**Hand-over note: unmanned survey boat with water sampler**

The customer makes water-survey equipment and sells it through dealers to river authorities and laboratories. They want a small unmanned survey boat that also brings back water samples, for reservoirs, canals and ponds where nobody should be in a boat. They plan 100 a year.

What it has to do:
- Log depth and position, send pictures ahead, and warn others by light and loudspeaker. Radio contact to 1.5 km.
- Bring back 5 kg of water from one station. None of it may spoil the next one, and a fault in the sampling gear must not sink the boat.
- Run three hours at an average of 240 W, their figure for survey pace. Supply is 22.2 V nominal, to suit the battery type their dealers handle.
- Turn on the spot, stop quickly, and pull 150 N ahead to get off mud.
- Float in 200 mm of water with a full sample. Weed, sand and silt are normal.

Handling:
- At most 25 kg without the sample.
- It travels in an estate car: 1.4 m long, 600 mm wide and 500 mm high, with everything that lifts off removed.
- Crews haul it up banks by one end with a full sample. That end must take 250 N.
- Branches hit whatever stands up. The top must take a 100 N knock, fore and aft or sideways.

Safety and service:
- Electrical equipment exposed outside is to be IP67.
- A flooded hull must stay afloat.
- Dealers have hand tools only. They must be able to exchange a damaged drive and renew its wearing parts.

The maker has machining, sheet-metal, welding, laminating and printing shops. Outside suppliers do castings, forgings, extrusions, plastic and rubber mouldings, wire work, circuit boards and finishing.

## Design

Positions are in millimetres: x aft from the transom, z up from the underside of the drives.

## What sets the size

**1. Weight, energy and depth.** I allow 20 kg dry, so 25 kg with the sample, which matches the 250 N hauling load. Three hours at 240 W is 720 Wh. The 22.2 V, 38 Ah pack holds 840 Wh. The 200 mm of water has to cover the hull's draft and everything below it.

**2. One wide hull.** Two floats in a 600 mm beam could be about 150 wide each. A 214 mm sample tank doesn't fit in one, so it would need a bridge deck, with more joints and cables between two dry rooms. One hull 500 wide has a single dry room. Its waterplane puts the metacentre about 0.3 m above the centre of buoyancy (0.9 m × 0.47³ / 12 / 0.025 m³). That is at about z 400, above everything heavy except the mast head, so it needs no ballast.

**3. A seamless skin.** A laminated hull would need a deck joint all round. I choose rotationally moulded HDPE, 4 mm thick: one piece, and tough against stones. The process asks for generous radii and accepts loose sizes. Shrinkage scatters by 0.8 %, which moves the farthest aft-panel screw 1.5 mm from its pattern's centre. The panel slots allow 2 mm each way. The 43 moulded-in inserts are blind, so their screws never pierce the skin.

## Pulling hard in shallow water

**4. Propellers in tunnels.** Loaded draft is estimated at 78 mm. A 128 mm duct hung wholly below the bottom would need 206 mm of water, which is too much. Tunnels leave only 75 mm below the hull, so 153 mm in all.

**5. Two thrusters, no rudder.** A single propeller with a rudder can't turn a boat without also driving it along. Two thrusters 266 mm apart can, one ahead and one astern: each gives 13 N m about the centreline at 100 N. Reversing both stops the boat.

**6. Direct drive.** For 100 N through the duct's 92 mm outlet, the jet runs at 3.9 m/s and carries 194 W. The 113 mm propeller is estimated to take 1.0 N m at 3,400 rpm, or 356 W. The motor is rated at 1.1 N m with a 1.6 N m peak, so no reducer is needed.

**7. Let the water in.** A sealed motor relies on a shaft seal, and silt wears seals. This motor is flooded, with potted windings. Strainers with 0.4 mm slots cover its inlet and its outlets, against a magnet gap of 0.6 mm; bare 5 mm outlets would let grit reach it. Two grooved, flanged bushes carry the 10 mm shaft. Thrust bears on about 150 mm² of flange, so 0.7 MPa. The bushes also keep the stainless shaft off the aluminium bearing tube.

**8. Keep weed and air out.** Eight 3 mm wires guard each intake, with gaps of about 22 mm at the hoop. The pylon's channel would let the propeller draw air from the transom, so a sponge baffle closes it above the duct.

## Taking a sample without sinking

**9. Pump and standpipe.** A peristaltic pump reverses to purge and has no seal. Its 6.4 mm tube on a 20 mm radius moves at most 4 ml a turn. At 300 rpm that is 1.2 l/min, so 5 litres take at least four minutes. Nearly all its torque goes into squeezing the tube, so the 0.35 N m rating has to be proved on the bench. The inlet standpipe ends about 55 mm above the loaded waterline, so a loose suction hose lets nothing in while the boat floats level. If the delivery hose comes off, a leak sensor stops the pump.

**10. Weight where it trims.** The tank stands in a drained well amidships. A strap over its cap holds it if the boat rolls over on a bank; without one, over 5 kg could drop onto someone below. Upside down, the full tank hangs on two of the collar's screws, with about 27 N on each. The 3.7 kg battery lies low in the bow and balances the thrusters.

**11. Foam.** Twelve wedged blocks hold about 14.8 litres. Polyethylene floats by itself, and the rest of the boat weighs about 12 kg.

## A mast that takes branches and comes off

**12. Fork and foot.** A single post would stand where the horn has to go. A 9.53 mm aluminium fork passes it between two arms. A 100 N knock at the beacon's top acts 270 mm above the foot. At its knob holes the 6 mm foot angle sees 27,000 / 330 = 82 MPa, and the worst case on a hand knob is about 790 N. Two dowels locate the mast while the knobs are out. The camera's 12 g head is a small load for its 0.02 N m servos.

**13. Stern handle.** It is moulded into the hull, 24 mm thick. With 125 N on each leg and a lever of up to 93 mm, the root sees about 11 MPa. Polyethylene yields near 20 MPa, and at roughly half that in hot sun, so the handle could give way and throw someone down the bank. Its legs must be thicker before release. Round legs of 34 mm would see about 5 MPa, but only 33 mm lie between the aft panel's edge and the transom's face. Legs that are wider athwart, or a shorter panel, have to be worked out together with the mould.

## Power and cables

**14. Fuse at the battery.** A box beside the pack feeds three branches: 80 A for the drives, 7.5 A for the electronics and 15 A for charging. A blown drive fuse leaves radio and position working. The speed controllers hang under the aft panel, which is their heat sink.

**15. Drives unplug outside.** Each thruster cable leaves a gland, loops up the stern and ends in a plug high on the transom. The mast has its own plug. Hoses push onto barbs, with clips inside the hull. The rod antennas stand 380 mm apart on the aft deck.

## Making 100 a year

- **Hull:** rotationally moulded, hatch floors routed out, holes drilled in a jig.
- **Pods, noses, ducts:** injection moulded in PBT-GF30, with draft and slides for the pod.
- **Propellers:** PA12 powder printed, which saves separate left and right tools.
- **Shafts, hubs, tubes, spinners:** turned in stainless 316 or anodised aluminium.
- **Panels, trays, brackets, mast plates:** laser cut aluminium, folded or welded where needed.
- **Guards:** stainless wire, bent and welded.
- **Seals and foam:** sponge cut from sheet, blocks routed from plank.
- **Bought:** motors, pump, battery, electronics, beacon, horn, cameras, tank, connectors.

## Assembly and service

1. Weld in the well's drain and wedge in the waist foam. Fit the positioning antenna, then the bow foam, which hides its nut. Weld in the floor bosses and standpipe.
2. Fit the deck fittings, then the pump and its hoses.
3. Build each thruster on the bench, guard included. Screw it up into its tunnel with the pylon in sealant, then screw the guard's front end to the hull.
4. Lower in the electronics tray and lay the harness. Fit the battery.
5. Join the aft panel's leads while it stands against the handle. Close both panels.
6. Fit the mast bracket, the tank and its strap, mast, tank hose, plugs and antennas.

To exchange a drive, a dealer pulls its plug and undoes the guard screw and four mounting screws. On the bench the guard and duct come off first, then the propeller's nut with a hook spanner. Once nose, collar and shaft are out, the bushes are drifted out.

## Check against the brief

| Target | Verdict |
|---|---|
| 1.4 m × 600 × 500 mm | Met: about 1.26 m with bumper and cable loops, 500, and 416 with mast, antennas and tank off |
| 25 kg dry | To be tested: estimate 20 kg |
| 5 kg sample, nothing carried over | To be tested: the tank has room; filling and purging need a trial |
| Fault in the sampling gear | To be tested: standpipe ends about 55 mm above the estimated waterline, but waves and a lost delivery hose need a trial |
| 3 h at 240 W, 22.2 V | Met with a new, warm pack: 840 Wh against 720. Cold or ageing can use up the 14 % to spare, so when to replace the pack has to be worked out; survey speed to be tested |
| 150 N pull, turning, stopping | To be tested: about 200 N expected ahead |
| 200 mm of water | To be tested: 153 mm level, about 163 at the stern with 1° of trim |
| 250 N haul | Missed in hot sun: about 11 MPa in the handle against a yield of roughly 10; thicker legs have to be worked out, then tested on a hot day |
| 100 N knock | To be tested: 82 MPa in the foot is under half the 170 at which 6063-T6 yields, but the bracket's welds and the inserts in the plastic deck are unproven. A knock on an antenna's tip puts 39 N m on its socket and the deck, which has still to be worked out |
| Outside equipment IP67 | Met on the ratings the parts are bought to: at least IP67, and IP68 for the motor stators and echo sounder, which stay under water for the whole run. An IP66 horn would stand jets of water, but not a dip |
| Afloat when flooded | To be tested: 14.8 litres of foam for about 12 kg |
| Weed and silt | To be tested: strainers keep grit out of the motor's inlet and outlets, but cooling and the escape of silt through them must be tried |
| Radio to 1.5 km | To be tested |
| Depth, position, pictures, warnings | To be tested: echo sounder, positioning antenna, cameras, beacon and horn are fitted; logging needs a trial |
| Drive service with hand tools | To be tested: all screws can be reached, but the sealant and the pressed bushes must let go |
| 100 a year | Processes suit it; not costed |

Weak spots I accept:
- The horn overhangs the tank, so with the mast on, the tank must lean aft to come out, with its strap open and its level sensor unplugged.
- A full tank trims the boat slightly by the stern.

One I don't accept: the handle can give way in hot sun. The model still has the 24 mm legs, and the boat can't be released with them.

Another stays open: the hull has no bulkhead or bilge pump. A leak sensor stops the pump and calls the boat home, but it stands in the bow, where its probes stand about 9 mm above the level of the floor aft, so it notices a leak astern late. A second sensor aft isn't in the model yet and has to be worked out before release.

design.py (build123d, millimetres) builds the pieces and their assembly, and ends with product, the parts list, where each made piece names the folder of its shop programs. Its other words: bodies: what moves as one, the first standing still; joins: how the copies of a body hold; joints: a tree, each at 0 in the pose drawn; cables: drawn only; order: each copy with the way it comes from, and how far; show: about six seconds of the product at work; yearly: how many are made in a year; spec: the ratings, loads, sizes and flows of such a product; drives: what moves each axis; tools: tool points with their payload. Part 1 of 4:

FILE: design.py
"""Unmanned surface survey and sampling boat: a moulded hull, two ducted pod thrusters, a mast and a sample tank.

x points aft from the transom, y to starboard, z up from the underside of the ducts.
"""

import functools
import math

from build123d import *


# ---- stock and standard faces
SHEET, MAST_SHEET, GUARD_SHEET, CHEEK_T, PLATE, FORK_PLATE = 2.28, 3.04, 3.04, 4.76, 6.35, 9.53
CLEAR = {3: 3.4, 4: 4.5, 5: 5.5}  # ISO 273 clearance holes
CLINCH_HOLE = {3: 4.2, 4: 5.4}
# The hull's shrinkage scatters by 0.8 %
SHRINK_SLOT, SHRINK_HOLE = {3: (5.6, 3.6), 4: (8, 4.8)}, 5.5  # length and width of the slots of wide patterns; the M4 hole of close ones
INSERTS = {3: (6, 8.4, 9), 4: (8, 11, 12)}  # blind moulded-in inserts: barrel, flange, length
INSERT_FLANGE, INSERT_FLOOR = (4, 5.5, 7), 1.5  # depths at which the flange starts, is full and ends
BOSS_FLARE = {"puck": 1.3, "deck": 1, "channel": 0.7, "waist": 0.3}  # how far the wall spreads at the root of an insert's boss
PLASTIC_THREAD = {3: 8, 4: 11, 5: 14}  # depth of the tapped holes in bought plastic cases
LEAD_IN = 0.5  # chamfer on ends and mouths that go together
EDGE_BREAK = 0.4  # chamfer on the rims of the deck panels
BOSS_D, BOSS_H, BOSS_THREAD = 24, 16, 13  # spin-weld bosses inside the skin
STEM_D, STEM_HOLE = 16, 16.5  # M16 x 1.5 through-hull stems
RING_BORE, RING_CORD, RING_GROOVE, RING_GROOVE_W = 17, 2, 1.55, 2.6  # O-ring 17 x 2 under every round flange
FLANGE_GASKET, FLANGE_GAP, NUT_PLATE = 1, 0.8, 4.76  # the gasket under a square flange, free and squeezed

# ---- hull
WALL = 4
RIDGE_R, VALLEY_R = 7, 3
BOTTOM_Z, LOW_CHINE_Z, HIGH_CHINE_Z, WAIST_Z, AFT_DECK_Z, FORE_DECK_Z = 75, 176, 252, 280, 318, 325
WATERLINES = {  # (x, half-breadth) from abaft the transom round to the stem
    BOTTOM_Z: [(30, 216), (-200, 216), (-420, 216), (-600, 217), (-730, 207), (-832, 183), (-914, 146), (-978, 103), (-1032, 52), (-1062, 0)],
    LOW_CHINE_Z: [(30, 228), (-200, 237), (-420, 243), (-600, 244), (-740, 233), (-851, 210), (-936, 173), (-1003, 123), (-1061, 60), (-1096, 0)],
    HIGH_CHINE_Z: [(30, 239), (-200, 245), (-420, 250), (-600, 249), (-740, 236), (-852, 212), (-937, 175), (-1004, 125), (-1063, 61), (-1100, 0)],
    FORE_DECK_Z: [(30, 200), (-200, 204), (-420, 207), (-600, 205), (-725, 193), (-820, 167), (-893, 124), (-947, 83), (-993, 41), (-1020, 0)],
}
TRANSOM = [(-37, BOTTOM_Z), (0, 215), (0, 276), (-19, AFT_DECK_Z)]
AFT_STEP = [(-262, AFT_DECK_Z), (-284, WAIST_Z)]
FORE_STEP = [(-668, WAIST_Z), (-722, FORE_DECK_Z)]
RISE_X, RISE, FOREFOOT_X, FOREFOOT_R, STEM_FOOT = -620, 3, -930, 300, (-1110, 160)  # the bottom rises toward the bow
QUARTER_AT, QUARTER_WAY = (0, 176, 264), (0.75, 0.63, 0.2)  # the facet between side and transom
PLINTH_X, PLINTH_SIZE = -695, (116, 108)
PUCK_X, PUCK_BOSS_R, PUCK_SCREW_R, PUCK_SCREW_COUNT = -975, 52, 40.5, 6
PUCK_RECESS = (8.2, 6.2, 1.2)  # length, width and depth of the recess for each screw's head
HANDLE_X, HANDLE_Y, HANDLE_Z, HANDLE_ROOT_Z, HANDLE_D, HANDLE_R = -17, 68, 380, 260, 24, 30
TANK_X, WELL_R, WELL_Z = -437, 111, 205
THRUST_Y, THRUST_Z = 133, 64
TUNNEL_R, TUNNEL_X, TUNNEL_SWEEP = 66, -335, 250
CHANNEL_W, CHANNEL_Z, CHANNEL_X = 60, 166, -315
FOAM_T, FOAM_X, FOAM_FRAMES, FOAM_SQUEEZE, FOAM_R = 50, -570, 5, 3, 8
DRAIN_X, DRAIN_D, DRAIN_WALL = TANK_X + 93, 16, 2  # open under the tank's rounded edge

# ---- decks
GASKET, GASKET_GAP, GASKET_W, LAND = 4, 2.5, 7, 22  # soft closed-cell EPDM sponge; the inserts stand proud and stop the squeeze
STOP_D, PANEL_WASHER = 10, (9, 0.8)  # the collar of a panel's insert and the washer under its screw both bridge the slot
AFT_PANEL_X, AFT_PANEL_Y, AFT_PANEL_R = (-243, -33), 183, (38, 25)
AFT_HATCH_X, AFT_HATCH_SIZE, AFT_HATCH_R = -137, (166, 336), 30
COAMING, COAMING_LIP = 26, 12  # a hatch's edge turns down so far, and in by so much, to stay stiff between the screws
AFT_SCREWS = [(x, s * y) for x, y in ((-233, 55), (-220, 168), (-47, 168), (-42, 55)) for s in (-1, 1)]
FORE_PANEL = [(-727, 178, 30), (-815, 160, 150), (-925, 84, 45)]  # corners to starboard: x, y, radius
FORE_SCREWS = [(-737, 0), *((x, s * y) for x, y in ((-743, 158), (-901, 86)) for s in (-1, 1))]
METER_AT, METER_CUTOUT, SWITCH_AT = (-183, -136), (26.5, 45.5), (-140, -136)
ANTENNA_X, ANTENNA_Y, ANTENNA_H, ANTENNA_D = -242, 190, 394, 20
N_FLANGE, N_PITCH, N_THREAD = 25.4, 18.3, 15.875  # N socket, 5/8-24 UNEF
SOCKET_FLANGE, SOCKET_PITCH, SOCKET_D, FLANGE_T, PLUG_L, SHORT_PLUG_L = 28, 21, 20, 3, 62, 26
SOCKET_PLATE, ANTENNA_PLATE = 32, (13, 9.5, 50)  # the antenna's is an angle: outer edge, inner edge and arm from its axis
THRUSTER_CABLE_D, SLEEVE_D, SLEEVE_R, SLEEVE_ANGLE = 8, 10, 28, 55
THRUSTER_GLAND, SENSOR_GLAND = (16, 1.5, 8, 19, 21), (8, 1.25, 10, 11, 14)  # thread, pitch, stem, across flats, height
THRUSTER_SOCKET_Y, MAST_SOCKET_Y, CHARGE_SOCKET_Y, SENSOR_GLAND_Y, OUTLET_Y, VENT_Y = 135, 100, -95, -126, -150, 160
SPARE_INSERTS = [(x, s * 170) for x in (-577, -392) for s in (-1, 1)]
COLLAR_T, COLLAR_R, COLLAR_BORE, COLLAR_TAB = 3, 133, 222, (-626, 90)  # the bore lets the tank lean aft and come out under the horn
COLLAR_SCREWS = [(0, -125), (0, 125), (-160, 0)]  # from the tank's axis
EYE_Z, EYE_PITCH, BUMPER_Z = 273, 28, 205
SOUNDER_X, BILGE_X, BILGE_HOLE, BILGE_H = -150, -75, 22, 9

# ---- thruster, about its own axis; x as in the boat
POD_R, POD_WALL, TAIL_R, DRAFT = 35, 3, 16.5, 0.6
ROOT_R = POD_WALL / 2  # in the pod's inside corners
NOSE_TIP_X, POD_X, SHOULDER_X, NECK_X, TAIL_X = -288, -238, -196, -172, -72
NOSE_SCREW_X, NOSE_RIB, NOSE_INLET_D = POD_X + 4.5, (9, 8, 4.2), 8  # length in the pod, depth, thickness
STRAINER, STRAINER_SLOT = (11, 0.5, 2.5), 0.4  # flange, sheet and length; its slots pass nothing as coarse as the magnet gap
OUTLET_STRAINER, STRAINER_SINK = (8, 0.5, 2.5), 0.3  # the same for the pod's outlets, and the depth of their flat seats in its round side
TUBE_X, TUBE_L, TUBE_D, TUBE_BORE, TUBE_SHOULDER = -221, 112, 22, 11.5, (26, 8)
BUSH_D, BUSH_L, BUSH_FLANGE, BUSH_GROOVE = 12, 15, (18, 1), (1.5, 0.4)  # flanged plain bush 10 x 12 x 15; width and depth of its water grooves
BUSH_PRESS, BUSH_PLAY, END_PLAY = 0.04, 0.04, 0.3  # in its H7 seat; its bore over 10 once pressed in; of the shaft between the two flanges
STATOR_X, STATOR_D, STACK, END_TURNS, AIR_GAP, RING_D, RING_BORE_D = -217, 50, 15, 4, 0.6, 60, 55
LEAD_OUT = (15, 22, 9, 15)  # the potting that grips the cable behind the stator: inner and outer radius, width, length
SHAFT_D, SHAFT_PLAY, GLUE_PLAY, SHAFT_X, SHAFT_THREAD = 10, 0.04, 0.06, -240, (8, 15)
SHAFT_PITCH, ROTOR_PIN_X = 1.25, -234
PIN_D, PIN_FREE_D, PIN_L, PIN_WALL = 3, 3.5, 20, 0.6  # ISO 8752 spring pin 3 x 20
HUB_FACE_X, HUB_L = TUBE_X - BUSH_FLANGE[1], 18
SHAFT_COLLAR_X, SHAFT_COLLAR = TUBE_X + TUBE_L + BUSH_FLANGE[1] + END_PLAY, (20, 10)  # DIN 705 A10
PROP_X, PROP_L, PROP_R, PROP_PITCH, BLADES = TAIL_X + 2, 26, 56.5, 60, 3  # 105 N and 1.0 N m at the bollard, at 3400 rpm
PROP_NOSE, THRUST_WASHER = (12.4, 4), (24, 8.4, 2)  # radius and length of the hub inside the tail; ISO 7093 M8
PROP_SHOULDER_X, SHOULDER_CHAMFER = PROP_X - PROP_NOSE[1] - THRUST_WASHER[2], 0.3  # the nut clamps hub and washer against this shoulder of the shaft
PROP_PIN_X, PIN_FLOAT, SHAFT_STEP_X = PROP_X + 2, 0.5, PROP_X + PROP_L - 2  # the pin stays off its slot's floor and takes only torque
BLADE_ROWS = [(9, 21, 5.2), (22, 30, 4.3), (36, 39, 3.2), (48, 38, 2.5), (58, 26, 2)]  # radius, chord, thickness
BLADE_EDGE = 1.2  # thickness of the rounded leading and trailing edges
SPINNER_L, SPINNER_BASE, SPINNER_TIP_R, SPINNER_R = 30, 10, 6.5, 25
DUCT_X, DUCT_END_X, DUCT_R, DUCT_BORE_R, DUCT_END_R, DUCT_LIP = -92, 0, 64, 59, 48.5, (60.9, 11)
ARM_X, ARM_SECTION, ARM_BOSS_D, ARM_INSERT = -86, (24, 5.4), 9.4, (4, 6)  # chord and thickness at the root; the insert's diameter and length
DUCT_SCREW_X, AFT_STRUT_X, AFT_STRUT = -87, -90, (31, 4.5)
BAFFLE_X, BAFFLE_T, BAFFLE_SQUEEZE, BAFFLE_ANGLE = DUCT_X + DUCT_LIP[1], 12, 1.5, 140  # shuts the channel over the duct, so that the propeller draws no air
PYLON_Z, CONDUIT_Z, GLAND_X, GLAND_BOSS_R = CHANNEL_Z - THRUST_Z, 83, -37, 11.5
PYLON_X, PYLON_W, STRUT_X, CABLE_X = (-226, -44), 17, -180, -191
CABLE_WALL_X, CABLE_WALL_T = -198, 2.2  # across the strut, between the rotor and the cable
PYLON_SCREWS, PYLON_FLANGE, LUG_T = [(x, s * 21) for x in (-165, -108) for s in (-1, 1)], 4.3, 4.5  # a lug's thickness at the screw and in the middle
SKEG, SKEG_T = [(-236, -32), (-199, -32), (-202, -42), (-202, -61), (-218, -61), (-233, -42)], 5  # ashore, the stern stands on the skegs
WIRE_D, HOOP_R = 3, 62.6
HOOP_ANGLE = 300  # the hoop goes on round the lip of the duct, inside the tunnel
WIRE_ANGLES = [s * a for a in (11, 34, 57, 80) for s in (-1, 1)]
WIRE_RUN, WIRE_RISE, WIRE_BEND_R, WIRE_TAIL = 182, 3, 42, 2
HOOP_X = DUCT_X + DUCT_LIP[1] - WIRE_D / 2
HANGER_X = HOOP_X - WIRE_D / 2 - WIRE_RUN * math.cos(math.radians(WIRE_RISE)) - WIRE_BEND_R * (1 - math.sin(math.radians(WIRE_RISE))) - WIRE_D / 2
HANGER_R, HANGER_W, HANGER_FOOT, HANGER_SCREW = 18, 14, 23, 16

# ---- mast
BASE_X, BASE_SIZE = -681, (74, 90)
BASE_SCREWS = [(x, s * 36) for x in (-710, -655) for s in (-1, 1)]
CHEEK_Y, CHEEK_FOOT_Z, ARM_Z, CHEEK_HOLE_D = 25, FORE_DECK_Z + PLATE, 395, 4
CHEEK_HOLES = [(-649, 407), (-634, 407), (-649, 392), (-634, 392), (-649, 377), (-649, 362), (-649, 347)]
BRIDGE_X, BRIDGE_SIZE = -579, (52, 70)
FORK_X, FORK_FOOT_Z, FORK_TOP_Z = -596, ARM_Z + FORK_PLATE, 591
FORK_STEM, FORK_KNEE_Z, FORK_ARM, FORK_CROTCH = 33, 440, (72, 91), (16, 452)
FORK_TIP_Y = 79.5
FOOT_ANGLE, FOOT_SCREW_Y, FOOT_SCREW_H, KNOB_X, KNOB_Y, KNOB_STUD = (40, 25, 6), 22, 14, -573, 20, 16
DOWELS, DOWEL, DOWEL_HOLE = [(-563, s * 7) for s in (-1, 1)], (5, 16), 5.1  # they locate the mast and keep it up while the knobs are out
MAST_TOP_Z = FORK_TOP_Z + MAST_SHEET
MAST_PLATE = [(-514, 146), (-640, 146), (-742, 52)]
MAST_SPARE_HOLES = [(x, s * y) for x, y in ((-535, 60), (-560, 110), (-590, 125)) for s in (-1, 1)]
BEACON_X, BEACON_R, BEACON_H, BEACON_SCREW_R, BEACON_LEAD_HOLE = -650, 83, 80, 55, 8
GROMMET = (5, 11, 1.5)  # bore, flange diameter and flange thickness
HORN_Z, HORN_MOUTH_X, HORN_END_X, HORN_LUG = 530, -663, -480, 44
HORN_PIVOT_X, HORN_PIVOT_Z, HORN_SCREW_Y = -535, 576, 12
CAMERA_X, CAMERA_EARS, CAMERA_BASE_H, CAMERA_DROP, DOME_R = -708, 50, 17, 41, 17
SPLITTER_AT, SPLITTER_EARS = (-642, 92), 54
REAR_CAMERA_AT = (-526, 128)

# ---- sampler
TANK_R, TANK_WALL, TANK_NECK_R, CAP_Z, CAP_R, CAP_H, CAP_RECESS = 107, 1.6, 44, 445, 50, 28, 4
ELBOW_AT, BREATHER_AT, ELBOW_H = (-410, -22), (-460, 6), 22
HOSE_D, HOSE_BORE = 14, 10
BARB_L, BARB_D, BARB_BORE, CLIP_W, CLIP_SQUEEZE = 16, 11.5, 6.4, 6, 0.3
ELBOW_THREAD, ELBOW_STEM = (9.73, 25.4 / 28), 10  # R 1/8
LEVEL_TURN, LEVEL_ARC, LEVEL_T, LEVEL_FOOT_Z, LEVEL_LEAD_Z, LEVEL_NOSE_Z = 205, 9, 9, 289, 325, 351
LEVEL_STRIP = (1.5, 364)  # thickness and top of the sensing strip: it reads from 2.9 to 5.4 litres
TANK_STRAP, STRAP_LINE = (25, 1.2), [(118, 263), (106.5, 375.5), (75, 438)]  # width and thickness; y and z of its inner face, from below the collar's top toward the cap
PUMP_AT, PUMP_SIZE, PUMP_PORT, PUMP_SCREW = (28, -131, 96), (64, 30), 20, 28  # on the floor of the bow, under the fore hatch
PUMP_FEET = [(s * 14, 39) for s in (-1, 1)]  # from the back of the pump's head
LEAK_SENSOR, LEAK_EARS, LEAK_DROP, LEAK_PROBE = (44, 26, 9), 40, 55, (2, 12, 1)  # under the pump's axis; its probes' diameter, pitch and gap over the floor
INTAKE_AT, STANDPIPE, STANDPIPE_THREAD = (88, -59), (25, 5.5, 126), 15  # diameter, wall and length: it ends 55 above the loaded waterline
HOSE_BEND_R = 34
PUMP_TUBE_D, PUMP_TUBE_BORE, ROLLER_D = 9.6, 6.4, 12

# ---- battery and electronics
BATTERY, BATTERY_RUN, BATTERY_MAT, BATTERY_FENCE = (100, 150, 136), 208, 5, 30
BATTERY_PAD = (25, 120, 2)  # between the pack and the tongue of its tray
BATTERY_AT = (-9, 12)  # on the floor of the bow: it trims the full tank, and balances the pump
BATTERY_SCREWS = [(x, y) for x in (-32, 32) for y in (-55, 55)]
BATTERY_PLUG_AT, XT90, XT90_GRIP = (30, 40), (21, 10.5, 10), 0.04
TONGUE, FUSE_BOX_Z, FUSE_BOX_EARS, FUSE_BOX_STANDOFF = (26, 130), 82, 80, 6  # the tongue of the battery tray carries the fuse box
TRAY_SIZE, TRAY_R, TRAY_Z, TRAY_HOLE = (138, 290), 18, CHANNEL_Z + WALL + BOSS_H, 4.8
TRAY_TOP_Z = TRAY_Z + SHEET
TRAY_SCREWS = [(x, s * THRUST_Y) for x in (-194, -80) for s in (-1, 1)]
EAR_T = 2.5
UNITS = {  # x, y, turn, pitch of the two fixing ears
    "contactor": (-128, -88, 0, 52),
    "fuse block": (-180, -88, 0, 68),
    "radio": (-128, 88, 0, 68),
    "video link": (-90, 80, 0, 62),
    "autopilot": (-176, 86, 0, 80),
}
CONTROLLER_AT, CONTROLLER_EARS, STUD_HOLE = (-100, 70), 82, 6  # under the aft panel, which is their heat sink
BOARD_SIZE, BOARD_R, BOARD_T, BOARD_HOLES, STANDOFF_L = (120, 72), 3, 1.6, (110, 62), 10
BOARD_Z = TRAY_Z + STANDOFF_L
BOARD_PLUGS = {"supply": (-38, -29), "switch": (-20, -29), "contactor": (-4, -29), "meter": (12, -29), "pump": (38, -29),
               "radio": (-42, 29), "video": (-29, 29), "sounder": (-16, 29), "autopilot": (10, 29), "mast": (38, 29)}

UP = (Align.CENTER, Align.CENTER, Align.MIN)
DOWN = (Align.CENTER, Align.CENTER, Align.MAX)
ALONG, FLIP = Rot(0, 90, 0), Rot(180, 0, 0)  # z turned aft; z turned down


def seat(at, way=(0, 0, 1), across=(0, 1, 0)):
    """A place on a face, with z standing out of it."""
    return Location(Plane(at, x_dir=across, z_dir=way))


def on_slope(ends, y, share=0.5):
    """A seat on a facet that runs across the boat, between two corners of the hull's profile."""
    (x0, z0), (x1, z1) = ends
    return seat((x0 + (x1 - x0) * share, y, z0 + (z1 - z0) * share), (z1 - z0, 0, x0 - x1))


def square(pitch):
    return [Pos(a * pitch / 2, b * pitch / 2) for a in (-1, 1) for b in (-1, 1)]


def circle(radius, count, start=0):
    return [Rot(0, 0, start + k * 360 / count) * Pos(radius, 0) for k in range(count)]


def slots(points, length, width):
    """Slots that point at the middle of their pattern, which can then grow and shrink about it."""
    middle_x, middle_y = (sum(c) / len(points) for c in zip(*points))
    with BuildSketch() as sketch:
        with Locations(*(Pos(x, y) * Rot(0, 0, math.degrees(math.atan2(y - middle_y, x - middle_x))) for x, y in points)):
            SlotOverall(length, width)
    return sketch.sketch


def outline(*points, plane=Plane.XZ):
    """A polygon on a plane; a corner with a third number is rounded to that radius."""
    with BuildSketch(plane) as sketch:
        Polygon(*(p[:2] for p in points), align=None)
        for p in points:
            if len(p) > 2:
                fillet(sketch.vertices().sort_by_distance((p[0], p[1], 0))[0], p[2])
    return sketch.sketch


def mirrored(half):
    """An outline that is symmetric about its first axis."""
    return [*half, *((p[0], -p[1], *p[2:]) for p in half[::-1])]


def folded(*points, plane):
    """The section of bent sheet, from the corners of its outer face and then those of its inner face."""
    half = len(points) // 2
    return outline(*((*p, SHEET * (2 if k < half else 1)) if 0 < k % half < half - 1 else p for k, p in enumerate(points)), plane=plane)


def ring_groove(bore=RING_BORE, depth=RING_GROOVE, width=RING_GROOVE_W):
    """The section of the O-ring groove in a flange's underside."""
    inner = bore / 2 - 0.1
    return outline((inner, 0), (inner + width, 0), (inner + width, depth), (inner, depth))


# ---- seats on the hull
SIDES = (-1, 1)
THRUSTERS = [Pos(0, s * THRUST_Y, THRUST_Z) for s in SIDES]
ANTENNAS = [Pos(ANTENNA_X, s * ANTENNA_Y, AFT_DECK_Z) for s in SIDES]
SOCKETS = [*(on_slope(TRANSOM[2:], s * THRUSTER_SOCKET_Y) for s in SIDES), on_slope(FORE_STEP, MAST_SOCKET_Y), on_slope(FORE_STEP, CHARGE_SOCKET_Y)]
OUTLET, VENT, SENSOR_ENTRY = on_slope(FORE_STEP, OUTLET_Y), on_slope(FORE_STEP, VENT_Y), on_slope(FORE_STEP, SENSOR_GLAND_Y, 0.4)
PUCK = Pos(PUCK_X, 0, FORE_DECK_Z)
SOUNDER, BILGE = (Pos(x, 0, BOTTOM_Z) * FLIP for x in (SOUNDER_X, BILGE_X))
STEM = [(WATERLINES[z][-1][0], z) for z in (FORE_DECK_Z, HIGH_CHINE_Z, LOW_CHINE_Z)]
EYE = on_slope(STEM[:2], 0, (FORE_DECK_Z - EYE_Z) / (FORE_DECK_Z - HIGH_CHINE_Z))
BUMPER = on_slope(STEM[1:], 0, (HIGH_CHINE_Z - BUMPER_Z) / (HIGH_CHINE_Z - LOW_CHINE_Z))
BOW_FLOOR = Pos(RISE_X, 0, BOTTOM_Z) * Rot(0, RISE, 0) * Pos(-BATTERY_RUN, 0, 0)
BATTERY_TRAY, PUMP_BRACKET, INTAKE = BOW_FLOOR * Pos(*BATTERY_AT, WALL + BOSS_H), BOW_FLOOR * Pos(*PUMP_AT), BOW_FLOOR * Pos(*INTAKE_AT) * FLIP
PANEL_SEATS = [*(Pos(*p, AFT_DECK_Z) for p in AFT_SCREWS), *(Pos(*p, FORE_DECK_Z) for p in FORE_SCREWS)]
COLLAR_SEATS = [Pos(TANK_X + x, y, WAIST_Z) * Rot(0, 0, math.degrees(math.atan2(y, x))) for x, y in COLLAR_SCREWS]
BASE_SEATS = [Pos(*p, FORE_DECK_Z) for p in BASE_SCREWS]
PUCK_SEATS = [PUCK * p for p in circle(PUCK_SCREW_R, PUCK_SCREW_COUNT, 30)]
EYE_SEATS = [EYE * Pos(0, s * EYE_PITCH / 2) for s in SIDES]
PYLON_SEATS = [t * Pos(*p, PYLON_Z) * FLIP for t in THRUSTERS for p in PYLON_SCREWS]
GUARD_SEATS = [t * Pos(HANGER_X - GUARD_SHEET + HANGER_SCREW, 0, PYLON_Z) * FLIP for t in THRUSTERS]
SPARE_SEATS = [Pos(*p, WAIST_Z) for p in SPARE_INSERTS]
FLUSH_SEATS = [*COLLAR_SEATS, *BASE_SEATS, *EYE_SEATS, BUMPER, *PYLON_SEATS, *GUARD_SEATS, *SPARE_SEATS]
INSERT_SEATS = {  # thread and seats; all are blind, so no screw that goes into them pierces the skin
    "puck": (3, PUCK_SEATS), "deck": (4, [*PANEL_SEATS, *BASE_SEATS, *EYE_SEATS, BUMPER]), "channel": (4, [*PYLON_SEATS, *GUARD_SEATS]), "waist": (4, [*COLLAR_SEATS, *SPARE_SEATS])}
BOSS_SEATS = [*(Pos(*p, CHANNEL_Z + WALL) for p in TRAY_SCREWS), *(BATTERY_TRAY * Pos(*p, -BOSS_H) for p in BATTERY_SCREWS),
              *(BOW_FLOOR * Pos(PUMP_AT[0] + x, PUMP_AT[1] + y, WALL) for x, y in PUMP_FEET)]
FLANGE_SEATS = [*(s * p for s in SOCKETS for p in square(SOCKET_PITCH)), *(a * p for a in ANTENNAS for p in square(N_PITCH))]
HULL_HOLES = [  # each is drilled from outside: seat, diameter
    *((p, CLEAR[3]) for p in FLANGE_SEATS),
    *((p, STEM_HOLE) for p in (*SOCKETS, *ANTENNAS, OUTLET, VENT, PUCK, SOUNDER)),
    (SENSOR_ENTRY, SENSOR_GLAND[0] + 0.5), (BILGE, BILGE_HOLE), (INTAKE, STANDPIPE[0]),
    (Pos(DRAIN_X, 0, WELL_Z), DRAIN_D), (Pos(DRAIN_X, 0, BOTTOM_Z) * FLIP, DRAIN_D),
]


# ---- hull
def waterlines(wall):
    """The four waterlines round the whole hull, moved in so that each strake lies `wall` further inside."""
    levels, lines = list(WATERLINES), []
    for z in levels:
        row, points = WATERLINES[z], []
        for i, (x, y) in enumerate(row):
            before, after = row[i - 1], row[i + 1] if i + 1 < len(row) else (row[i - 1][0], -row[i - 1][1])
            out = Vector(after[1] - before[1], before[0] - after[0]).normalized() if i else Vector(0, 1)
            flares = [(Vector(WATERLINES[b][i]) - Vector(WATERLINES[a][i])).dot(out) / (b - a) for a, b in zip(levels, levels[1:]) if z in (a, b)]
            below, above = flares[0], flares[-1]
            rise = wall * (math.hypot(1, below) - math.hypot(1, above)) / (below - above) if below != above else 0
            points.append(Vector(x, y, z + rise) + out * (below * rise - wall * math.hypot(1, below)))
        lines.append(points + [Vector(p.X, -p.Y, p.Z) for p in points[-2::-1]])
    return lines


def strakes(wall):
    """The hull's sides: three ruled strakes between the waterlines."""
    chine, run = waterlines(0)[2], [0]
    for a, b in zip(chine, chine[1:]):
        run.append(run[-1] + (b - a).length)
    return Solid.make_loft([Wire([Edge.make_spline(p, parameters=run), Edge.make_line(p[-1], p[0])]) for p in waterlines(wall)], ruled=True)


def creases(part, ridges):
    """The sharp ridges of a solid, or its sharp valleys."""
    meeting, found = {}, []
    for face in part.faces():
        for edge in face.edges():
            meeting.setdefault(edge, []).append(face)
    for edge, faces in meeting.items():
        a, b = faces[0].normal_at(edge @ 0.5), faces[-1].normal_at(edge @ 0.5)
        if a.get_angle(b) > 3 and part.is_inside(edge @ 0.5 + (a - b).normalized() * 0.3) != ridges:
            found.append(edge)
    return found


@functools.cache
def hull_form(wall=0):
    """The hull as one solid body; with a wall, the room inside it."""
    forefoot = (FOREFOOT_X, BOTTOM_Z + (RISE_X - FOREFOOT_X) * math.tan(math.radians(RISE)))
    tunnel_tip = TUNNEL_X - math.sqrt((TUNNEL_SWEEP + wall) ** 2 - (TUNNEL_SWEEP - TUNNEL_R) ** 2)
    with BuildPart() as form:
        with BuildSketch(Plane.XZ):  # side view: transom, decks and bottom
            with BuildLine():
                Polyline(*TRANSOM, *AFT_STEP, *FORE_STEP, (STEM_FOOT[0], FORE_DECK_Z), STEM_FOOT)
                FilletPolyline(STEM_FOOT, forefoot, (RISE_X, BOTTOM_Z), TRANSOM[0], radius=FOREFOOT_R)
            make_face()
            if wall:
                offset(amount=-wall, kind=Kind.INTERSECTION)
        extrude(amount=300, both=True)
        add(strakes(wall), mode=Mode.INTERSECT)
        for s in SIDES:  # quarter facets
            at, way = ((v[0], s * v[1], v[2]) for v in (QUARTER_AT, QUARTER_WAY))
            split(bisect_by=Plane(at, z_dir=way).offset(-wall), keep=Keep.BOTTOM)
        with BuildSketch(Plane.XY.offset(FORE_DECK_Z - wall)):  # mast plinth and puck boss
            with Locations((PLINTH_X, 0)):
                RectangleRounded(PLINTH_SIZE[0] - 2 * wall, PLINTH_SIZE[1] - 2 * wall, 12 - wall)
            with Locations((PUCK_X, 0)):
                Circle(PUCK_BOSS_R - wall)
        extrude(amount=-55, taper=-3)
        fillet(creases(form.part, ridges=False), VALLEY_R + wall)
        fillet(creases(form.part, ridges=True), RIDGE_R - wall)
        with BuildLine(Plane.YZ.offset(HANDLE_X)) as handle:
            FilletPolyline((-HANDLE_Y, HANDLE_ROOT_Z), (-HANDLE_Y, HANDLE_Z), (HANDLE_Y, HANDLE_Z), (HANDLE_Y, HANDLE_ROOT_Z), radius=HANDLE_R)
        with BuildSketch(Plane((HANDLE_X, -HANDLE_Y, HANDLE_ROOT_Z), x_dir=(-1, 0, 0))):
            Circle(HANDLE_D / 2 - wall)
        sweep(path=handle.line)
        fillet(creases(form.part, ridges=False), VALLEY_R + wall)
        with BuildPart(mode=Mode.SUBTRACT) as well:
            with Locations((TANK_X, 0, WELL_Z - wall)):
                Cone(WELL_R - 2 + wall, WELL_R + 2 + wall, 100 + wall, align=UP)
            fillet(well.edges().sort_by(Axis.Z)[0], 10 + wall)
        for hatch, deck in hatches():  # each hatch is moulded as a pocket, and its floor is routed out
            with BuildPart(mode=Mode.SUBTRACT) as pocket:
                with BuildSketch(Plane.XY.offset(deck - COAMING - wall)):
                    add(hatch)
                    offset(amount=wall - RIDGE_R - 1)
                extrude(amount=COAMING + wall + 2, taper=-2)
                fillet(pocket.edges().group_by(Axis.Z)[0], VALLEY_R + wall)
        for s in SIDES:
            with BuildPart(mode=Mode.SUBTRACT) as tunnel:
                with BuildSketch(Plane((0, s * THRUST_Y, THRUST_Z), x_dir=(1, 0, 0), z_dir=(0, 1, 0))):
                    with BuildLine():
                        Polyline((TUNNEL_X, TUNNEL_R + wall), (40, TUNNEL_R + wall), (40, 0), (tunnel_tip, 0))
                        RadiusArc((tunnel_tip, 0), (TUNNEL_X, TUNNEL_R + wall), TUNNEL_SWEEP + wall)
                    make_face()
                revolve(axis=Axis((0, s * THRUST_Y, THRUST_Z), (1, 0, 0)))
                with BuildSketch(Plane.XY.offset(CHANNEL_Z + wall)):  # channel for the pylon
                    with Locations((CHANNEL_X - wall, s * THRUST_Y)):
                        RectangleRounded(330 + 2 * wall, CHANNEL_W + 2 * wall, 14 + wall, align=(Align.MIN, Align.CENTER))
                extrude(amount=-70, taper=-2)
                fillet(tunnel.edges().group_by(Axis.Z)[-1], VALLEY_R + wall)
                fillet(creases(tunnel.part, ridges=False), RIDGE_R - wall)
        fillet(creases(form.part, ridges=True), RIDGE_R - wall)
    return form.part


def aft_panel_outline():
    (front, back), (front_r, back_r) = AFT_PANEL_X, AFT_PANEL_R
    return outline(*mirrored([(back, AFT_PANEL_Y, back_r), (front, AFT_PANEL_Y, front_r)]), plane=Plane.XY)


def aft_hatch():
    with BuildSketch() as hatch:
        with Locations((AFT_HATCH_X, 0)):
            RectangleRounded(*AFT_HATCH_SIZE, AFT_HATCH_R)
    return hatch.sketch


def fore_panel_outline():
    return outline(*mirrored(FORE_PANEL), plane=Plane.XY)


def fore_hatch():
    with BuildSketch() as hatch:
        add(outline(*mirrored([p[:2] for p in FORE_PANEL]), plane=Plane.XY))
        offset(amount=-LAND, kind=Kind.INTERSECTION)
        fillet(hatch.vertices(), 25)
    return hatch.sketch


def hatches():
    return [(aft_hatch(), AFT_DECK_Z), (fore_hatch(), FORE_DECK_Z)]


def insert_form(d, proud=0):
    """A moulded-in insert as a solid body, under a face at z = 0."""
    (barrel, flange, length), (start, full, end) = INSERTS[d], INSERT_FLANGE
    with BuildPart() as form:
        revolve(outline((0, proud), (barrel / 2, proud), (barrel / 2, -start), (flange / 2, -full), (flange / 2, -end), (flange / 2 - 2, -length), (0, -length)))
    return form.part


def insert_boss(d, flare):
    """The wall as it forms round an insert."""
    (_, flange, length), end = INSERTS[d], INSERT_FLANGE[2]
    half = [(flange / 2 + flare, -WALL + 0.5), (flange / 2, -end), (flange / 2 - 2, -length)]
    with BuildPart() as boss:
        with BuildSketch(Plane.XZ):
            Polygon(*half[::-1], *((-r, z) for r, z in half), align=None)
            offset(amount=WALL)
            split(bisect_by=Plane.YZ)
        revolve(axis=Axis.Z)
    return boss.part


def bridge(root, tip, depth, reach):
    """What fills the crevice between a boss and a wall beside it."""
    with BuildPart() as web:
        extrude(outline((-root / 2, -WALL / 2), (root / 2, -WALL / 2), (tip / 2, -depth), (-tip / 2, -depth), plane=Plane.YZ), reach, dir=(1, 0, 0))
    return web.part


def make_hull():
    well_bridge, puck_bridge = bridge(19, 8, 10, -12), bridge(20, 10, 10.5, 9.5)
    with BuildPart() as room:
        add(hull_form(WALL))
        add([*(p * well_bridge for p in COLLAR_SEATS[:2]), *(p * puck_bridge for p in PUCK_SEATS[2:4])], mode=Mode.SUBTRACT)
        for place, (d, seats) in INSERT_SEATS.items():
            boss = insert_boss(d, BOSS_FLARE[place])
            with Locations(*seats):
                add(boss, mode=Mode.SUBTRACT)
    with BuildPart() as hull:
        add(hull_form())
        add(room.part, mode=Mode.SUBTRACT)
        for d, seats in INSERT_SEATS.values():
            insert = insert_form(d, proud=1)
            with Locations(*seats):
                add(insert, mode=Mode.SUBTRACT)
        for hatch, deck in hatches():
            with BuildSketch(Plane.XY.offset(deck - COAMING)):
                add(hatch)
                offset(amount=-COAMING_LIP)
            extrude(amount=WALL + 1, both=True, mode=Mode.SUBTRACT)
        for d in sorted({d for _, d in HULL_HOLES}):
            with Locations(*(p for p, size in HULL_HOLES if size == d)):
                Cylinder(d / 2, 2 * (WALL + 1.5), mode=Mode.SUBTRACT)
    return hull.part


def make_well_drain():
    with BuildPart() as drain:
        Cylinder(DRAIN_D / 2, WELL_Z - BOTTOM_Z, align=UP)
        Hole(DRAIN_D / 2 - DRAIN_WALL)
    return drain.part


def make_waist_foam():
    """Half a frame, wedged between bottom and deck; it leaves a way for cables under the deck's edge. The sketch's x and y are the boat's y and z."""
    foot, head, shelf, arch_r = BOTTOM_Z + WALL - FOAM_SQUEEZE, WAIST_Z - WALL + FOAM_SQUEEZE, WELL_Z - WALL - 2, TUNNEL_R + WALL + 2
    with BuildPart() as foam:
        with BuildSketch():
            add(outline((10, foot), (190, foot), (214, 96), (235, LOW_CHINE_Z), (240, 230), (196, 230, FOAM_R), (160, 258, FOAM_R), (160, head), (136, head),
                        (136, 258, FOAM_R), (WELL_R + 10, 244), (WELL_R + 10, shelf, 2 * FOAM_R), (10, shelf), plane=Plane.XY))
            with Locations((THRUST_Y, THRUST_Z)):
                Circle(arch_r, mode=Mode.SUBTRACT)
        extrude(amount=FOAM_T)
    return foam.part


def make_bow_foam():
    """Its head bends under the coaming, and springs up behind it against the deck. The sketch's y is the boat's z."""
    head = FORE_DECK_Z - WALL + FOAM_SQUEEZE
    with BuildPart() as foam:
        extrude(outline((-906, head), (-929, head), (-935, 288, FOAM_R), (-1015, 288), (-1015, 128), (-960, 104), (-906, 91), plane=Plane.XY), FOAM_T)
    return foam.part


def stop_collar(proud=GASKET_GAP):
    """The head of a panel's insert: it stands in a pocket of the mould, and later stops the gasket's squeeze."""
    with BuildPart() as collar:
        Cylinder(STOP_D / 2, proud, align=UP)
    return collar.part


def make_insert(d, proud=0):
    """Closed-end brass insert. The wall forms round its flange and shuts it in; its knurl is left off."""
    with BuildPart() as insert:
        add(insert_form(d))
        if proud:
            add(stop_collar(proud))
        with Locations((0, 0, proud)):
            Hole(d / 2, INSERTS[d][2] + proud - INSERT_FLOOR)
    return insert.part


def make_floor_boss():
    """Polyethylene boss with a blind brass thread; it is spun onto the inside of the skin, which stays whole."""
    with BuildPart() as boss:
        Cylinder(BOSS_D / 2, BOSS_H, align=UP)
        chamfer(boss.edges().sort_by(Axis.Z)[-1], 1)
        with Locations((0, 0, BOSS_H)):
            Hole(2, BOSS_THREAD)
    return boss.part


# ---- deck panels and what they carry
def aft_panel_flat():
    with BuildSketch() as flat:
        add(aft_panel_outline())
        add(slots(AFT_SCREWS, *SHRINK_SLOT[4]), mode=Mode.SUBTRACT)
        with Locations(METER_AT):
            RectangleRounded(*METER_CUTOUT, 1, mode=Mode.SUBTRACT)
        with Locations(SWITCH_AT):
            Circle(STEM_HOLE / 2, mode=Mode.SUBTRACT)
    return flat.face()


def fore_panel_flat():
    with BuildSketch() as flat:
        add(fore_panel_outline())
        add(slots(FORE_SCREWS, *SHRINK_SLOT[4]), mode=Mode.SUBTRACT)
    return flat.face()


def deck_panel(flat):
    """It is lifted by its rim, which is chamfered on both faces."""
    with BuildPart() as panel:
        extrude(flat, SHEET, dir=(0, 0, 1))
        chamfer([edge for face in panel.faces().filter_by(Axis.Z) for edge in face.outer_wire().edges()], EDGE_BREAK)
    return panel.part


def make_aft_panel():
    return deck_panel(aft_panel_flat())


def make_fore_panel():
    return deck_panel(fore_panel_flat())


def gasket(hatch, screws):
    """A narrow band round a hatch, inside the screws and clear of their inserts."""
    with BuildPart() as seal:
        with BuildSketch():
            add(hatch)
            offset(amount=GASKET_W)
            add(hatch, mode=Mode.SUBTRACT)
            with Locations(*screws):
                Circle(STOP_D / 2 + 0.5, mode=Mode.SUBTRACT)
        extrude(amount=GASKET)
    return seal.part


def make_aft_gasket():
    return gasket(aft_hatch(), AFT_SCREWS)


def make_fore_gasket():
    return gasket(fore_hatch(), FORE_SCREWS)


def make_voltmeter():
    with BuildPart() as meter:
        Box(29, 48, 3, align=UP)
        chamfer(meter.edges().group_by(Axis.Z)[-1], 0.8)
        with Locations((0, 0, 3)):  # display window
            Box(19, 38, 1, align=DOWN, mode=Mode.SUBTRACT)
        with BuildSketch():
            RectangleRounded(METER_CUTOUT[0] - 0.3, METER_CUTOUT[1] - 0.3, 1)
        extrude(amount=-18)
        for s in SIDES:  # snap barbs
            edge = METER_CUTOUT[1] / 2
            extrude(outline((s * (edge - 0.5), -SHEET), (s * (edge + 0.5), -SHEET), (s * (edge - 0.5), -SHEET - 6), plane=Plane.YZ), 4, both=True)
    return meter.part


def make_deck_switch():
    with BuildPart() as switch:
        revolve(outline((0, -30), (7, -30), (7, -13), (STEM_D / 2, -13), (STEM_D / 2, 0), (16, 0), (16, 4, 1.5), (9, 7.5, 12), (0, 7.5)))
        revolve(ring_groove(), mode=Mode.SUBTRACT)
    return switch.part


def make_locknut(d=STEM_D, across=22):
    with BuildPart() as nut:
        with BuildSketch():
            RegularPolygon(across / 2, 6, major_radius=False)
            Circle(d / 2, mode=Mode.SUBTRACT)
        extrude(amount=5)
    return nut.part


def make_o_ring(bore, cord):
    with BuildPart() as ring:
        Torus((bore + cord) / 2, cord / 2)
    return ring.part


def flanged_socket(flange, pitch, barrel, height):
    with BuildPart() as socket:
        with BuildSketch():
            RectangleRounded(flange, flange, 3)
            with Locations(*square(pitch)):
                Circle(CLEAR[3] / 2, mode=Mode.SUBTRACT)
        extrude(amount=FLANGE_T)
        Cylinder(barrel / 2, height, align=UP)
        Cylinder(STEM_D / 2, 14, align=DOWN)
    return socket.part


def flange_holes(pitch, d):
    """The hole for a socket's stem and the four for its screws."""
    with BuildSketch() as holes:
        Circle(STEM_HOLE / 2)
        with Locations(*square(pitch)):
            Circle(d / 2)
    return holes.sketch


def make_flange_gasket(flange, pitch):
    with BuildPart() as seal:
        with BuildSketch():
            RectangleRounded(flange + 1, flange + 1, 3)
            add(flange_holes(pitch, 3), mode=Mode.SUBTRACT)
        extrude(amount=FLANGE_GASKET)
    return seal.part


def make_socket_plate():
    with BuildPart() as plate:
        with BuildSketch():
            RectangleRounded(SOCKET_PLATE, SOCKET_PLATE, 3)
            add(flange_holes(SOCKET_PITCH, 3), mode=Mode.SUBTRACT)  # M3
        extrude(amount=NUT_PLATE)
    return plate.part


def make_antenna_plate():
    """Its arms carry a push on the antenna along both edges of the deck."""
    outer, inner, arm = ANTENNA_PLATE
    with BuildPart() as plate:
        with BuildSketch():
            add(outline((-outer, -outer, 4), (arm, -outer, 4), (arm, inner, 4), (inner, inner, 12), (inner, arm, 4), (-outer, arm, 4), plane=Plane.XY))
            add(flange_holes(N_PITCH, 3), mode=Mode.SUBTRACT)  # M3
        extrude(amount=NUT_PLATE)
    return plate.part


def make_socket():
    return flanged_socket(SOCKET_FLANGE, SOCKET_PITCH, SOCKET_D, 14)


def make_antenna_socket():
    return flanged_socket(N_FLANGE, N_PITCH, N_THREAD, 19)


def make_plug():
    """Cable plug, drawn on its socket: coupling ring, barrel and cable clamp."""
    with BuildPart() as plug:
        revolve(outline((SOCKET_D / 2, 7), (12, 7), (12, 20), (10.5, 20), (10.5, 30), (10, 31), (10, 47), (11.5, 48), (11.5, 55), (8, 55), (8, PLUG_L),
                        (5, PLUG_L), (5, 30), (0, 30), (0, 14), (SOCKET_D / 2, 14)))
        with Locations((0, 0, 10)):
            with PolarLocations(12.2, 18):  # grip flutes
                Cylinder(0.7, 9, align=UP, mode=Mode.SUBTRACT)
        with Locations((0, 0, PLUG_L - 3.5)):
            with GridLocations(1, 20, 1, 2):  # clamp ears with their screws
                Box(6, 7, 7)
                Cylinder(2.4, 12, rotation=(0, 90, 0))
    return plug.part


def make_cable_sleeve():
    """The rubber sleeve in a plug's clamp, bent as its cable bends it."""
    with BuildPart() as sleeve:
        with BuildLine(Plane.YZ) as path:
            straight = Line((0, PLUG_L - 12), (0, PLUG_L))
            JernArc(straight @ 1, straight % 1, SLEEVE_R, SLEEVE_ANGLE)
        with BuildSketch(Plane.XY.offset(PLUG_L - 12)):
            Circle(SLEEVE_D / 2)
            Circle(THRUSTER_CABLE_D / 2, mode=Mode.SUBTRACT)
        sweep(path=path.line)
    return sleeve.part


def make_mast_plug():
    with BuildPart() as plug:
        revolve(outline((SOCKET_D / 2, 7), (12, 7), (12, 18), (8, 20), (7, SHORT_PLUG_L), (4.5, SHORT_PLUG_L), (4.5, 17), (0, 17), (0, 14), (SOCKET_D / 2, 14)))
        with Locations((0, 0, 9)):
            with PolarLocations(12.2, 18):  # grip flutes
                Cylinder(0.7, 8, align=UP, mode=Mode.SUBTRACT)
    return plug.part


def make_charging_cap():
    with BuildPart() as cap:
        revolve(outline((SOCKET_D / 2, 7), (11.5, 7), (11.5, 18, 1.5), (3, 19), (3, 21, 1), (0, 21), (0, 14), (SOCKET_D / 2, 14)))
        with Locations((0, 0, 8)):
            with PolarLocations(11.7, 18):  # grip flutes
                Cylinder(0.6, 8, align=UP, mode=Mode.SUBTRACT)
    return cap.part


def make_dust_cap():
    with BuildPart() as cap:
        revolve(outline((0, 0), (11.5, 0, 1.5), (11.5, 12), (SOCKET_D / 2, 12), (SOCKET_D / 2, 2), (0, 2)))
    return cap.part


def make_antenna_base():
    with BuildPart() as base:
        revolve(outline((N_THREAD / 2, 11), (9.5, 11), (10.2, 12), (10.2, 24), (8, 25), (8, 28), (10.5, 29), (10.5, 50), (10.2, 50.5), (10.8, 51), (10.8, 68), (10.4, 68.5),
                        (10.8, 69), (10.8, 89), (ANTENNA_D / 2, 89), (ANTENNA_D / 2, 70), (0, 70), (0, 19), (N_THREAD / 2, 19)))
        with Locations((0, 0, 13)):
            with PolarLocations(10.3, 30):  # the knurl of the coupling nut
                Cylinder(0.45, 10, align=UP, mode=Mode.SUBTRACT)
    return base.part


def make_antenna_tube():
    with BuildPart() as tube:
        revolve(outline((ANTENNA_D / 2 - 1.5, 70), (ANTENNA_D / 2, 70), (ANTENNA_D / 2, ANTENNA_H - 2), (ANTENNA_D / 2 - 1.5, ANTENNA_H - 2)))
    return tube.part


def make_antenna_cap():
    with BuildPart() as cap:
        revolve(outline((0, ANTENNA_H), (10.8, ANTENNA_H, 0.8), (10.8, ANTENNA_H - 24), (ANTENNA_D / 2, ANTENNA_H - 24), (ANTENNA_D / 2, ANTENNA_H - 2), (0, ANTENNA_H - 2)))
    return cap.part


def make_puck_base():
    """A locknut on its M16 x 1.5 stem draws the deck up against the O-ring"""
    with BuildPart() as base:
        revolve(outline((0, -12), (STEM_D / 2, -12), (STEM_D / 2, 0), (46, 0), (46, FLANGE_T), (35.5, FLANGE_T), (35.5, 13), (0, 13)))
        revolve(ring_groove(), mode=Mode.SUBTRACT)
        for length, width, depth in (PUCK_RECESS, (*SHRINK_SLOT[3], FLANGE_T)):
            with BuildSketch(Plane.XY.offset(FLANGE_T)):
                with Locations(*circle(PUCK_SCREW_R, PUCK_SCREW_COUNT, 30)):
                    SlotOverall(length, width)
            extrude(amount=-depth, mode=Mode.SUBTRACT)
    return base.part


def make_puck_radome():
    with BuildPart() as radome:
        revolve(outline((0, 13), (35, 13), (34, 30, 4), (0, 32)))
    return radome.part


def make_bow_eye():
    with BuildPart() as eye:
        with BuildSketch():
            SlotCenterToCenter(EYE_PITCH, 12, rotation=90)
            with GridLocations(1, EYE_PITCH, 1, 2):
                Circle(SHRINK_HOLE / 2, mode=Mode.SUBTRACT)
        extrude(amount=FLANGE_T)
        extrude(outline((-9.5, 1), (9.5, 1), (8, 13, 6), (-8, 13, 6), plane=Plane.YZ), 3, both=True)
        with Locations((0, 0, 6.5)):
            Cylinder(3.5, 12, rotation=(0, 90, 0), mode=Mode.SUBTRACT)
    return eye.part


def make_bumper():
    with BuildPart() as bumper:
        revolve(outline((0, -7), (2, -7), (2, 0), (13, 0), (9.5, 48, 20), (4, 61, 4), (0, 61)))
    return bumper.part


# ---- through-hull fittings
def make_sounder():
    with BuildPart() as sounder:
        revolve(outline((0, -24), (STEM_D / 2, -24), (STEM_D / 2, 0), (32, 0), (25, 16, 5), (0, 16)))
        revolve(ring_groove(), mode=Mode.SUBTRACT)
    return sounder.part


def make_screw_plug(height):
    with BuildPart() as plug:
        with BuildSketch():
            RegularPolygon(11.5, 6, major_radius=False)
        extrude(amount=height)
        Cylinder(STEM_D / 2, 12, align=DOWN)
        revolve(ring_groove(), mode=Mode.SUBTRACT)
    return plug.part


def barb_section(z, way=1):
    """The corners of a hose barb that starts at that height: a neck for the clip, a ridge, a lead-in, and the bore at its tip."""
    neck, ridge_z, tip_z = HOSE_BORE / 2 + 0.2, z + way * BARB_L / 2, z + way * BARB_L
    return [(neck, z), (neck, ridge_z), (BARB_D / 2, ridge_z), (neck - 0.9, tip_z), (BARB_BORE / 2, tip_z)]


def make_drain_fitting():
    """Spun into the bottom from outside; it ends level with the floor, so that the bilge drains dry."""
    with BuildPart() as fitting:
        revolve(outline((STEM_D / 2, -WALL), (BILGE_HOLE / 2, -WALL), (BILGE_HOLE / 2, 0), (19, 0), (19, 2.5), (14, 4), (14, BILGE_H), (STEM_D / 2, BILGE_H)))
    return fitting.part


def make_standpipe():
    """Welded into the bottom. It ends above the waterline, so that a hose that comes off lets nothing in."""
    d, wall, length = STANDPIPE
    with BuildPart() as pipe:
        Cylinder(d / 2, length, align=UP)
        Hole(d / 2 - wall)
        with Locations(FLIP, Pos(0, 0, length)):  # M16 x 1.5
            Hole(STEM_D / 2, STANDPIPE_THREAD)
            Hole((STEM_D - 1.5) / 2, STANDPIPE_THREAD + 3)
    return pipe.part


INTAKE_HEAD = 6

def make_intake_barb():
    with BuildPart() as barb:
        with BuildSketch():
            RegularPolygon(9.5, 6, major_radius=False)
        extrude(amount=INTAKE_HEAD)
        revolve(outline((0, -12), (STEM_D / 2, -12), (STEM_D / 2, 0), (12, 0), (12, 2.5), (HOSE_BORE / 2 + 0.2, 2.5), *barb_section(INTAKE_HEAD)[1:-1], (0, INTAKE_HEAD + BARB_L)))
        Hole(BARB_BORE / 2)
        revolve(ring_groove(), mode=Mode.SUBTRACT)
    return barb.part


def make_intake():
    with BuildPart() as intake:
        revolve(outline((STEM_D / 2, 0), (STEM_D / 2, -12), (5, -12), (5, 1.5), (12, 1.5), (12, 4.5), (0, 4.5), (0, 6), (15, 6, 3), (18, 0)))
        with Locations((0, 0, 5)):
            with GridLocations(5, 5, 3, 3):  # strainer holes
                Cylinder(1.5, 3, mode=Mode.SUBTRACT)
    return intake.part


def make_outlet():
    with BuildPart() as outlet:
        revolve(outline((STEM_D / 2, 0), (STEM_D / 2, -12), *barb_section(-12, -1), *barb_section(4)[::-1], (8, 4), (11.5, 2.5), (11.5, 0)))
        revolve(ring_groove(), mode=Mode.SUBTRACT)
    return outlet.part


# ---- thruster
SLOPE = math.tan(math.radians(DRAFT))
ARM_R, ARM_STOP_R = DUCT_BORE_R - 0.2, DUCT_LIP[0] - 0.3  # the arms end in the duct's bore, with a shoulder against its mouth
ARM_SEATS, DUCT_SEATS = ([Rot(a, 0, 0) * Pos(DUCT_SCREW_X, 0, r) for a in (90, 180, 270)] for r in (ARM_R, DUCT_LIP[0] - 0.1))  # the screws' heads shut the guard's hoop in
NOSE_SEATS = [Rot(a, 0, 0) * Pos(NOSE_SCREW_X, 0, POD_R) for a in (90, 270)]
LUG_SEATS = [Pos(*p, PYLON_Z - PYLON_FLANGE) * FLIP for p in PYLON_SCREWS]
WATER_HOLES, WATER_HOLE_D = [Rot(a, 0, 0) * Pos(SHOULDER_X - 8, 0, POD_R) for a in (45, 315)], 5  # cooling water leaves here
POD_DRAINS = [Rot(180 + s * 15, 0, 0) * Pos(POD_X + 7, 0, POD_R) for s in SIDES]  # silt leaves here, beside the skeg, and ashore the pod runs dry
KEY_HOLE, KEY_HOLE_D = Pos(SHAFT_COLLAR_X + SHAFT_COLLAR[1] / 2, 0, -TAIL_R) * FLIP, 6  # for the collar's set screw
GLAND, GLAND_DEPTH = Pos(GLAND_X, 0, CONDUIT_Z) * ALONG, 11
POD_SCREW, PILOT_D, PILOT_DEPTH, POD_SCREW_HOLE, POD_SCREW_SINK = (2.2, 13), 1.7, 14, 2.4, 4.4  # ISO 7050 ST2.2 x 13


def pylon(wall=0):
    """The strut and the trough that runs aft from it under the hull; with a wall, the cable's way inside them."""
    floor = CONDUIT_Z - PYLON_W / 2 + wall
    with BuildPart() as blade:
        with BuildSketch(Plane.XY.offset(PYLON_Z)):
            with Locations((sum(PYLON_X) / 2, 0)):
                SlotOverall(PYLON_X[1] - PYLON_X[0] - 2 * wall, PYLON_W - 2 * wall)
        extrude(amount=TAIL_R + 2 + wall - PYLON_Z, taper=DRAFT)
        extrude(outline((STRUT_X - wall - 4, 0), (STRUT_X - wall, floor, 22 + wall), (0, floor), (0, 0)), PYLON_W, both=True, mode=Mode.SUBTRACT)
        fillet([edge for edge in creases(blade.part, ridges=True) if TAIL_R + 3 + wall < edge.center().Z < floor + 1], 6.5 - wall)
    return blade.part


def trough_core():
    """The room inside the pylon. A wall across the strut keeps the cable behind the rotor."""
    with BuildPart() as core:
        add(pylon(POD_WALL))
        with BuildSketch(Plane.XY.offset(PYLON_Z)):
            with Locations((CABLE_WALL_X, 0)):
                Rectangle(CABLE_WALL_T, PYLON_W)
        extrude(amount=-PYLON_Z, taper=-DRAFT, mode=Mode.SUBTRACT)
    with BuildPart() as rounded:
        for half in core.solids():
            add(half.fillet(ROOT_R, [edge for edge in half.edges() if abs(edge.center().X - CABLE_WALL_X) < CABLE_WALL_T and edge.length > PYLON_W]))
    return rounded.part


def motor_room():
    bore, boss, seat_x = POD_R - POD_WALL, TUBE_D / 2 + POD_WALL, STATOR_X + STACK
    with BuildPart() as room:
        revolve(outline((POD_X, 0), (POD_X, bore), (SHOULDER_X - 1, bore - SLOPE * (SHOULDER_X - POD_X), 11), (NECK_X - 1.7, boss + 0.3, ROOT_R), (seat_x, boss), (seat_x, 0)), Axis.X)
    return room.part


def tail_room():
    """The seat of the bearing tube, the step for its shoulder and the room for the shaft collar."""
    seat_x, step_x, seat_r, step_r = STATOR_X + STACK, TUBE_X + TUBE_L - TUBE_SHOULDER[1], TUBE_D / 2 + 0.05, TUBE_SHOULDER[0] / 2 + 0.1
    with BuildPart() as room:
        revolve(outline((seat_x, 0), (seat_x, seat_r), (step_x, seat_r + SLOPE * (step_x - seat_x)), (step_x, step_r), (TAIL_X, step_r + SLOPE * (TAIL_X - step_x)), (TAIL_X, 0)), Axis.X)
    return room.part


def gland_core():
    with BuildPart() as core:
        with Locations(GLAND):
            Cone(THRUSTER_GLAND[0] / 2 - 1.4, THRUSTER_GLAND[0] / 2 - 1.1, GLAND_DEPTH + 3, align=DOWN)
    return core.part


def arm_core():
    """The core of an arm's boss, under the arm's tip; its mouth is the seat of the insert."""
    r, depth = ARM_INSERT[0] / 2, ARM_R - TAIL_R
    with BuildPart() as core:
        revolve(outline((0, 0), (r, 0), (r, -ARM_INSERT[1] - 1), (r - SLOPE * (depth - ARM_INSERT[1] - 1), -depth), (0, -depth)))
    return core.part


def duct_arm():
    """A blade that ends in the duct's bore, with a shoulder against its mouth; the boss along it takes the insert."""
    with BuildPart() as arm:
        with BuildSketch():
            with Locations((ARM_X, 0)):
                SlotOverall(*ARM_SECTION)
        extrude(amount=DUCT_R, taper=DRAFT)
        with Locations((DUCT_SCREW_X, 0, 0)):
            Cone(ARM_BOSS_D / 2, ARM_BOSS_D / 2 - SLOPE * DUCT_R, DUCT_R, align=UP)
        fillet(creases(arm.part, ridges=False), 2 * ROOT_R)
        revolve(outline((NECK_X, 0), (NECK_X, ARM_STOP_R), (DUCT_X, ARM_STOP_R), (DUCT_X, ARM_R), (TAIL_X, ARM_R), (TAIL_X, 0)), Axis.X, mode=Mode.INTERSECT)
    return arm.part


def pod_form():
    """The pod before it is cored: motor bell and tail, skeg, pylon with its lugs, and the strut and three arms that carry the duct. Each is rounded at its root."""
    arm = duct_arm()
    with BuildPart() as skeg:
        extrude(outline(*SKEG), SKEG_T / 2, both=True)
    with BuildPart() as strut:  # notched for the duct's lip
        with BuildSketch():
            with Locations((AFT_STRUT_X, 0)):
                SlotOverall(*AFT_STRUT)
        extrude(amount=CONDUIT_Z)
        revolve(outline((DUCT_X, ARM_R), (TAIL_X, ARM_R), (TAIL_X, PYLON_Z), (DUCT_X, PYLON_Z)), Axis.X, mode=Mode.SUBTRACT)
    with BuildPart() as web:  # the baffle sits behind it
        front, reach = BAFFLE_X - POD_WALL, CHANNEL_W / 2 - 4
        extrude(outline((front, 0), (front + SLOPE * reach, reach), (BAFFLE_X - SLOPE * reach, reach), (BAFFLE_X, 0),
                        (BAFFLE_X - SLOPE * reach, -reach), (front + SLOPE * reach, -reach), plane=Plane.XY.offset(PYLON_Z)), PYLON_Z, dir=(0, 0, -1))
        for s in SIDES:
            split(bisect_by=Plane((0, 0, DUCT_R + 0.5), z_dir=(0, -s * SLOPE, 1)))
    with BuildPart() as gland_boss:
        revolve(outline((GLAND_X - 28, CONDUIT_Z), (GLAND_X - 28, CONDUIT_Z + 5), (GLAND_X - 17, CONDUIT_Z + GLAND_BOSS_R, 8), (GLAND_X, CONDUIT_Z + GLAND_BOSS_R), (GLAND_X, CONDUIT_Z)),
                Axis((0, 0, CONDUIT_Z), (1, 0, 0)))
    with BuildPart() as lugs:
        for x, y in PYLON_SCREWS[1::2]:
            extrude(Pos(x, 0, PYLON_Z) * outline((16, 0), (5, y + 5.5, 4), (-5, y + 5.5, 4), (-16, 0), (-5, -y - 5.5, 4), (5, -y - 5.5, 4), plane=Plane.XY), LUG_T, dir=(0, 0, -1))
        for s in SIDES:
            split(bisect_by=Plane((0, 0, PYLON_Z - LUG_T), z_dir=(0, -s * SLOPE, 1)))
    features = [pylon(), skeg.part, *(Rot(a, 0, 0) * arm for a in (90, 180, 270)), strut.part, web.part, gland_boss.part, lugs.part]
    with BuildPart() as form:
        revolve(outline((POD_X, 0), (POD_X, POD_R), (SHOULDER_X, POD_R, 14), (NECK_X, TAIL_R, 8), (TAIL_X, TAIL_R), (TAIL_X, 0)), Axis.X)
        for feature in features:
            add(feature)
            fillet(form.edges(Select.NEW), ROOT_R)
    return form.part
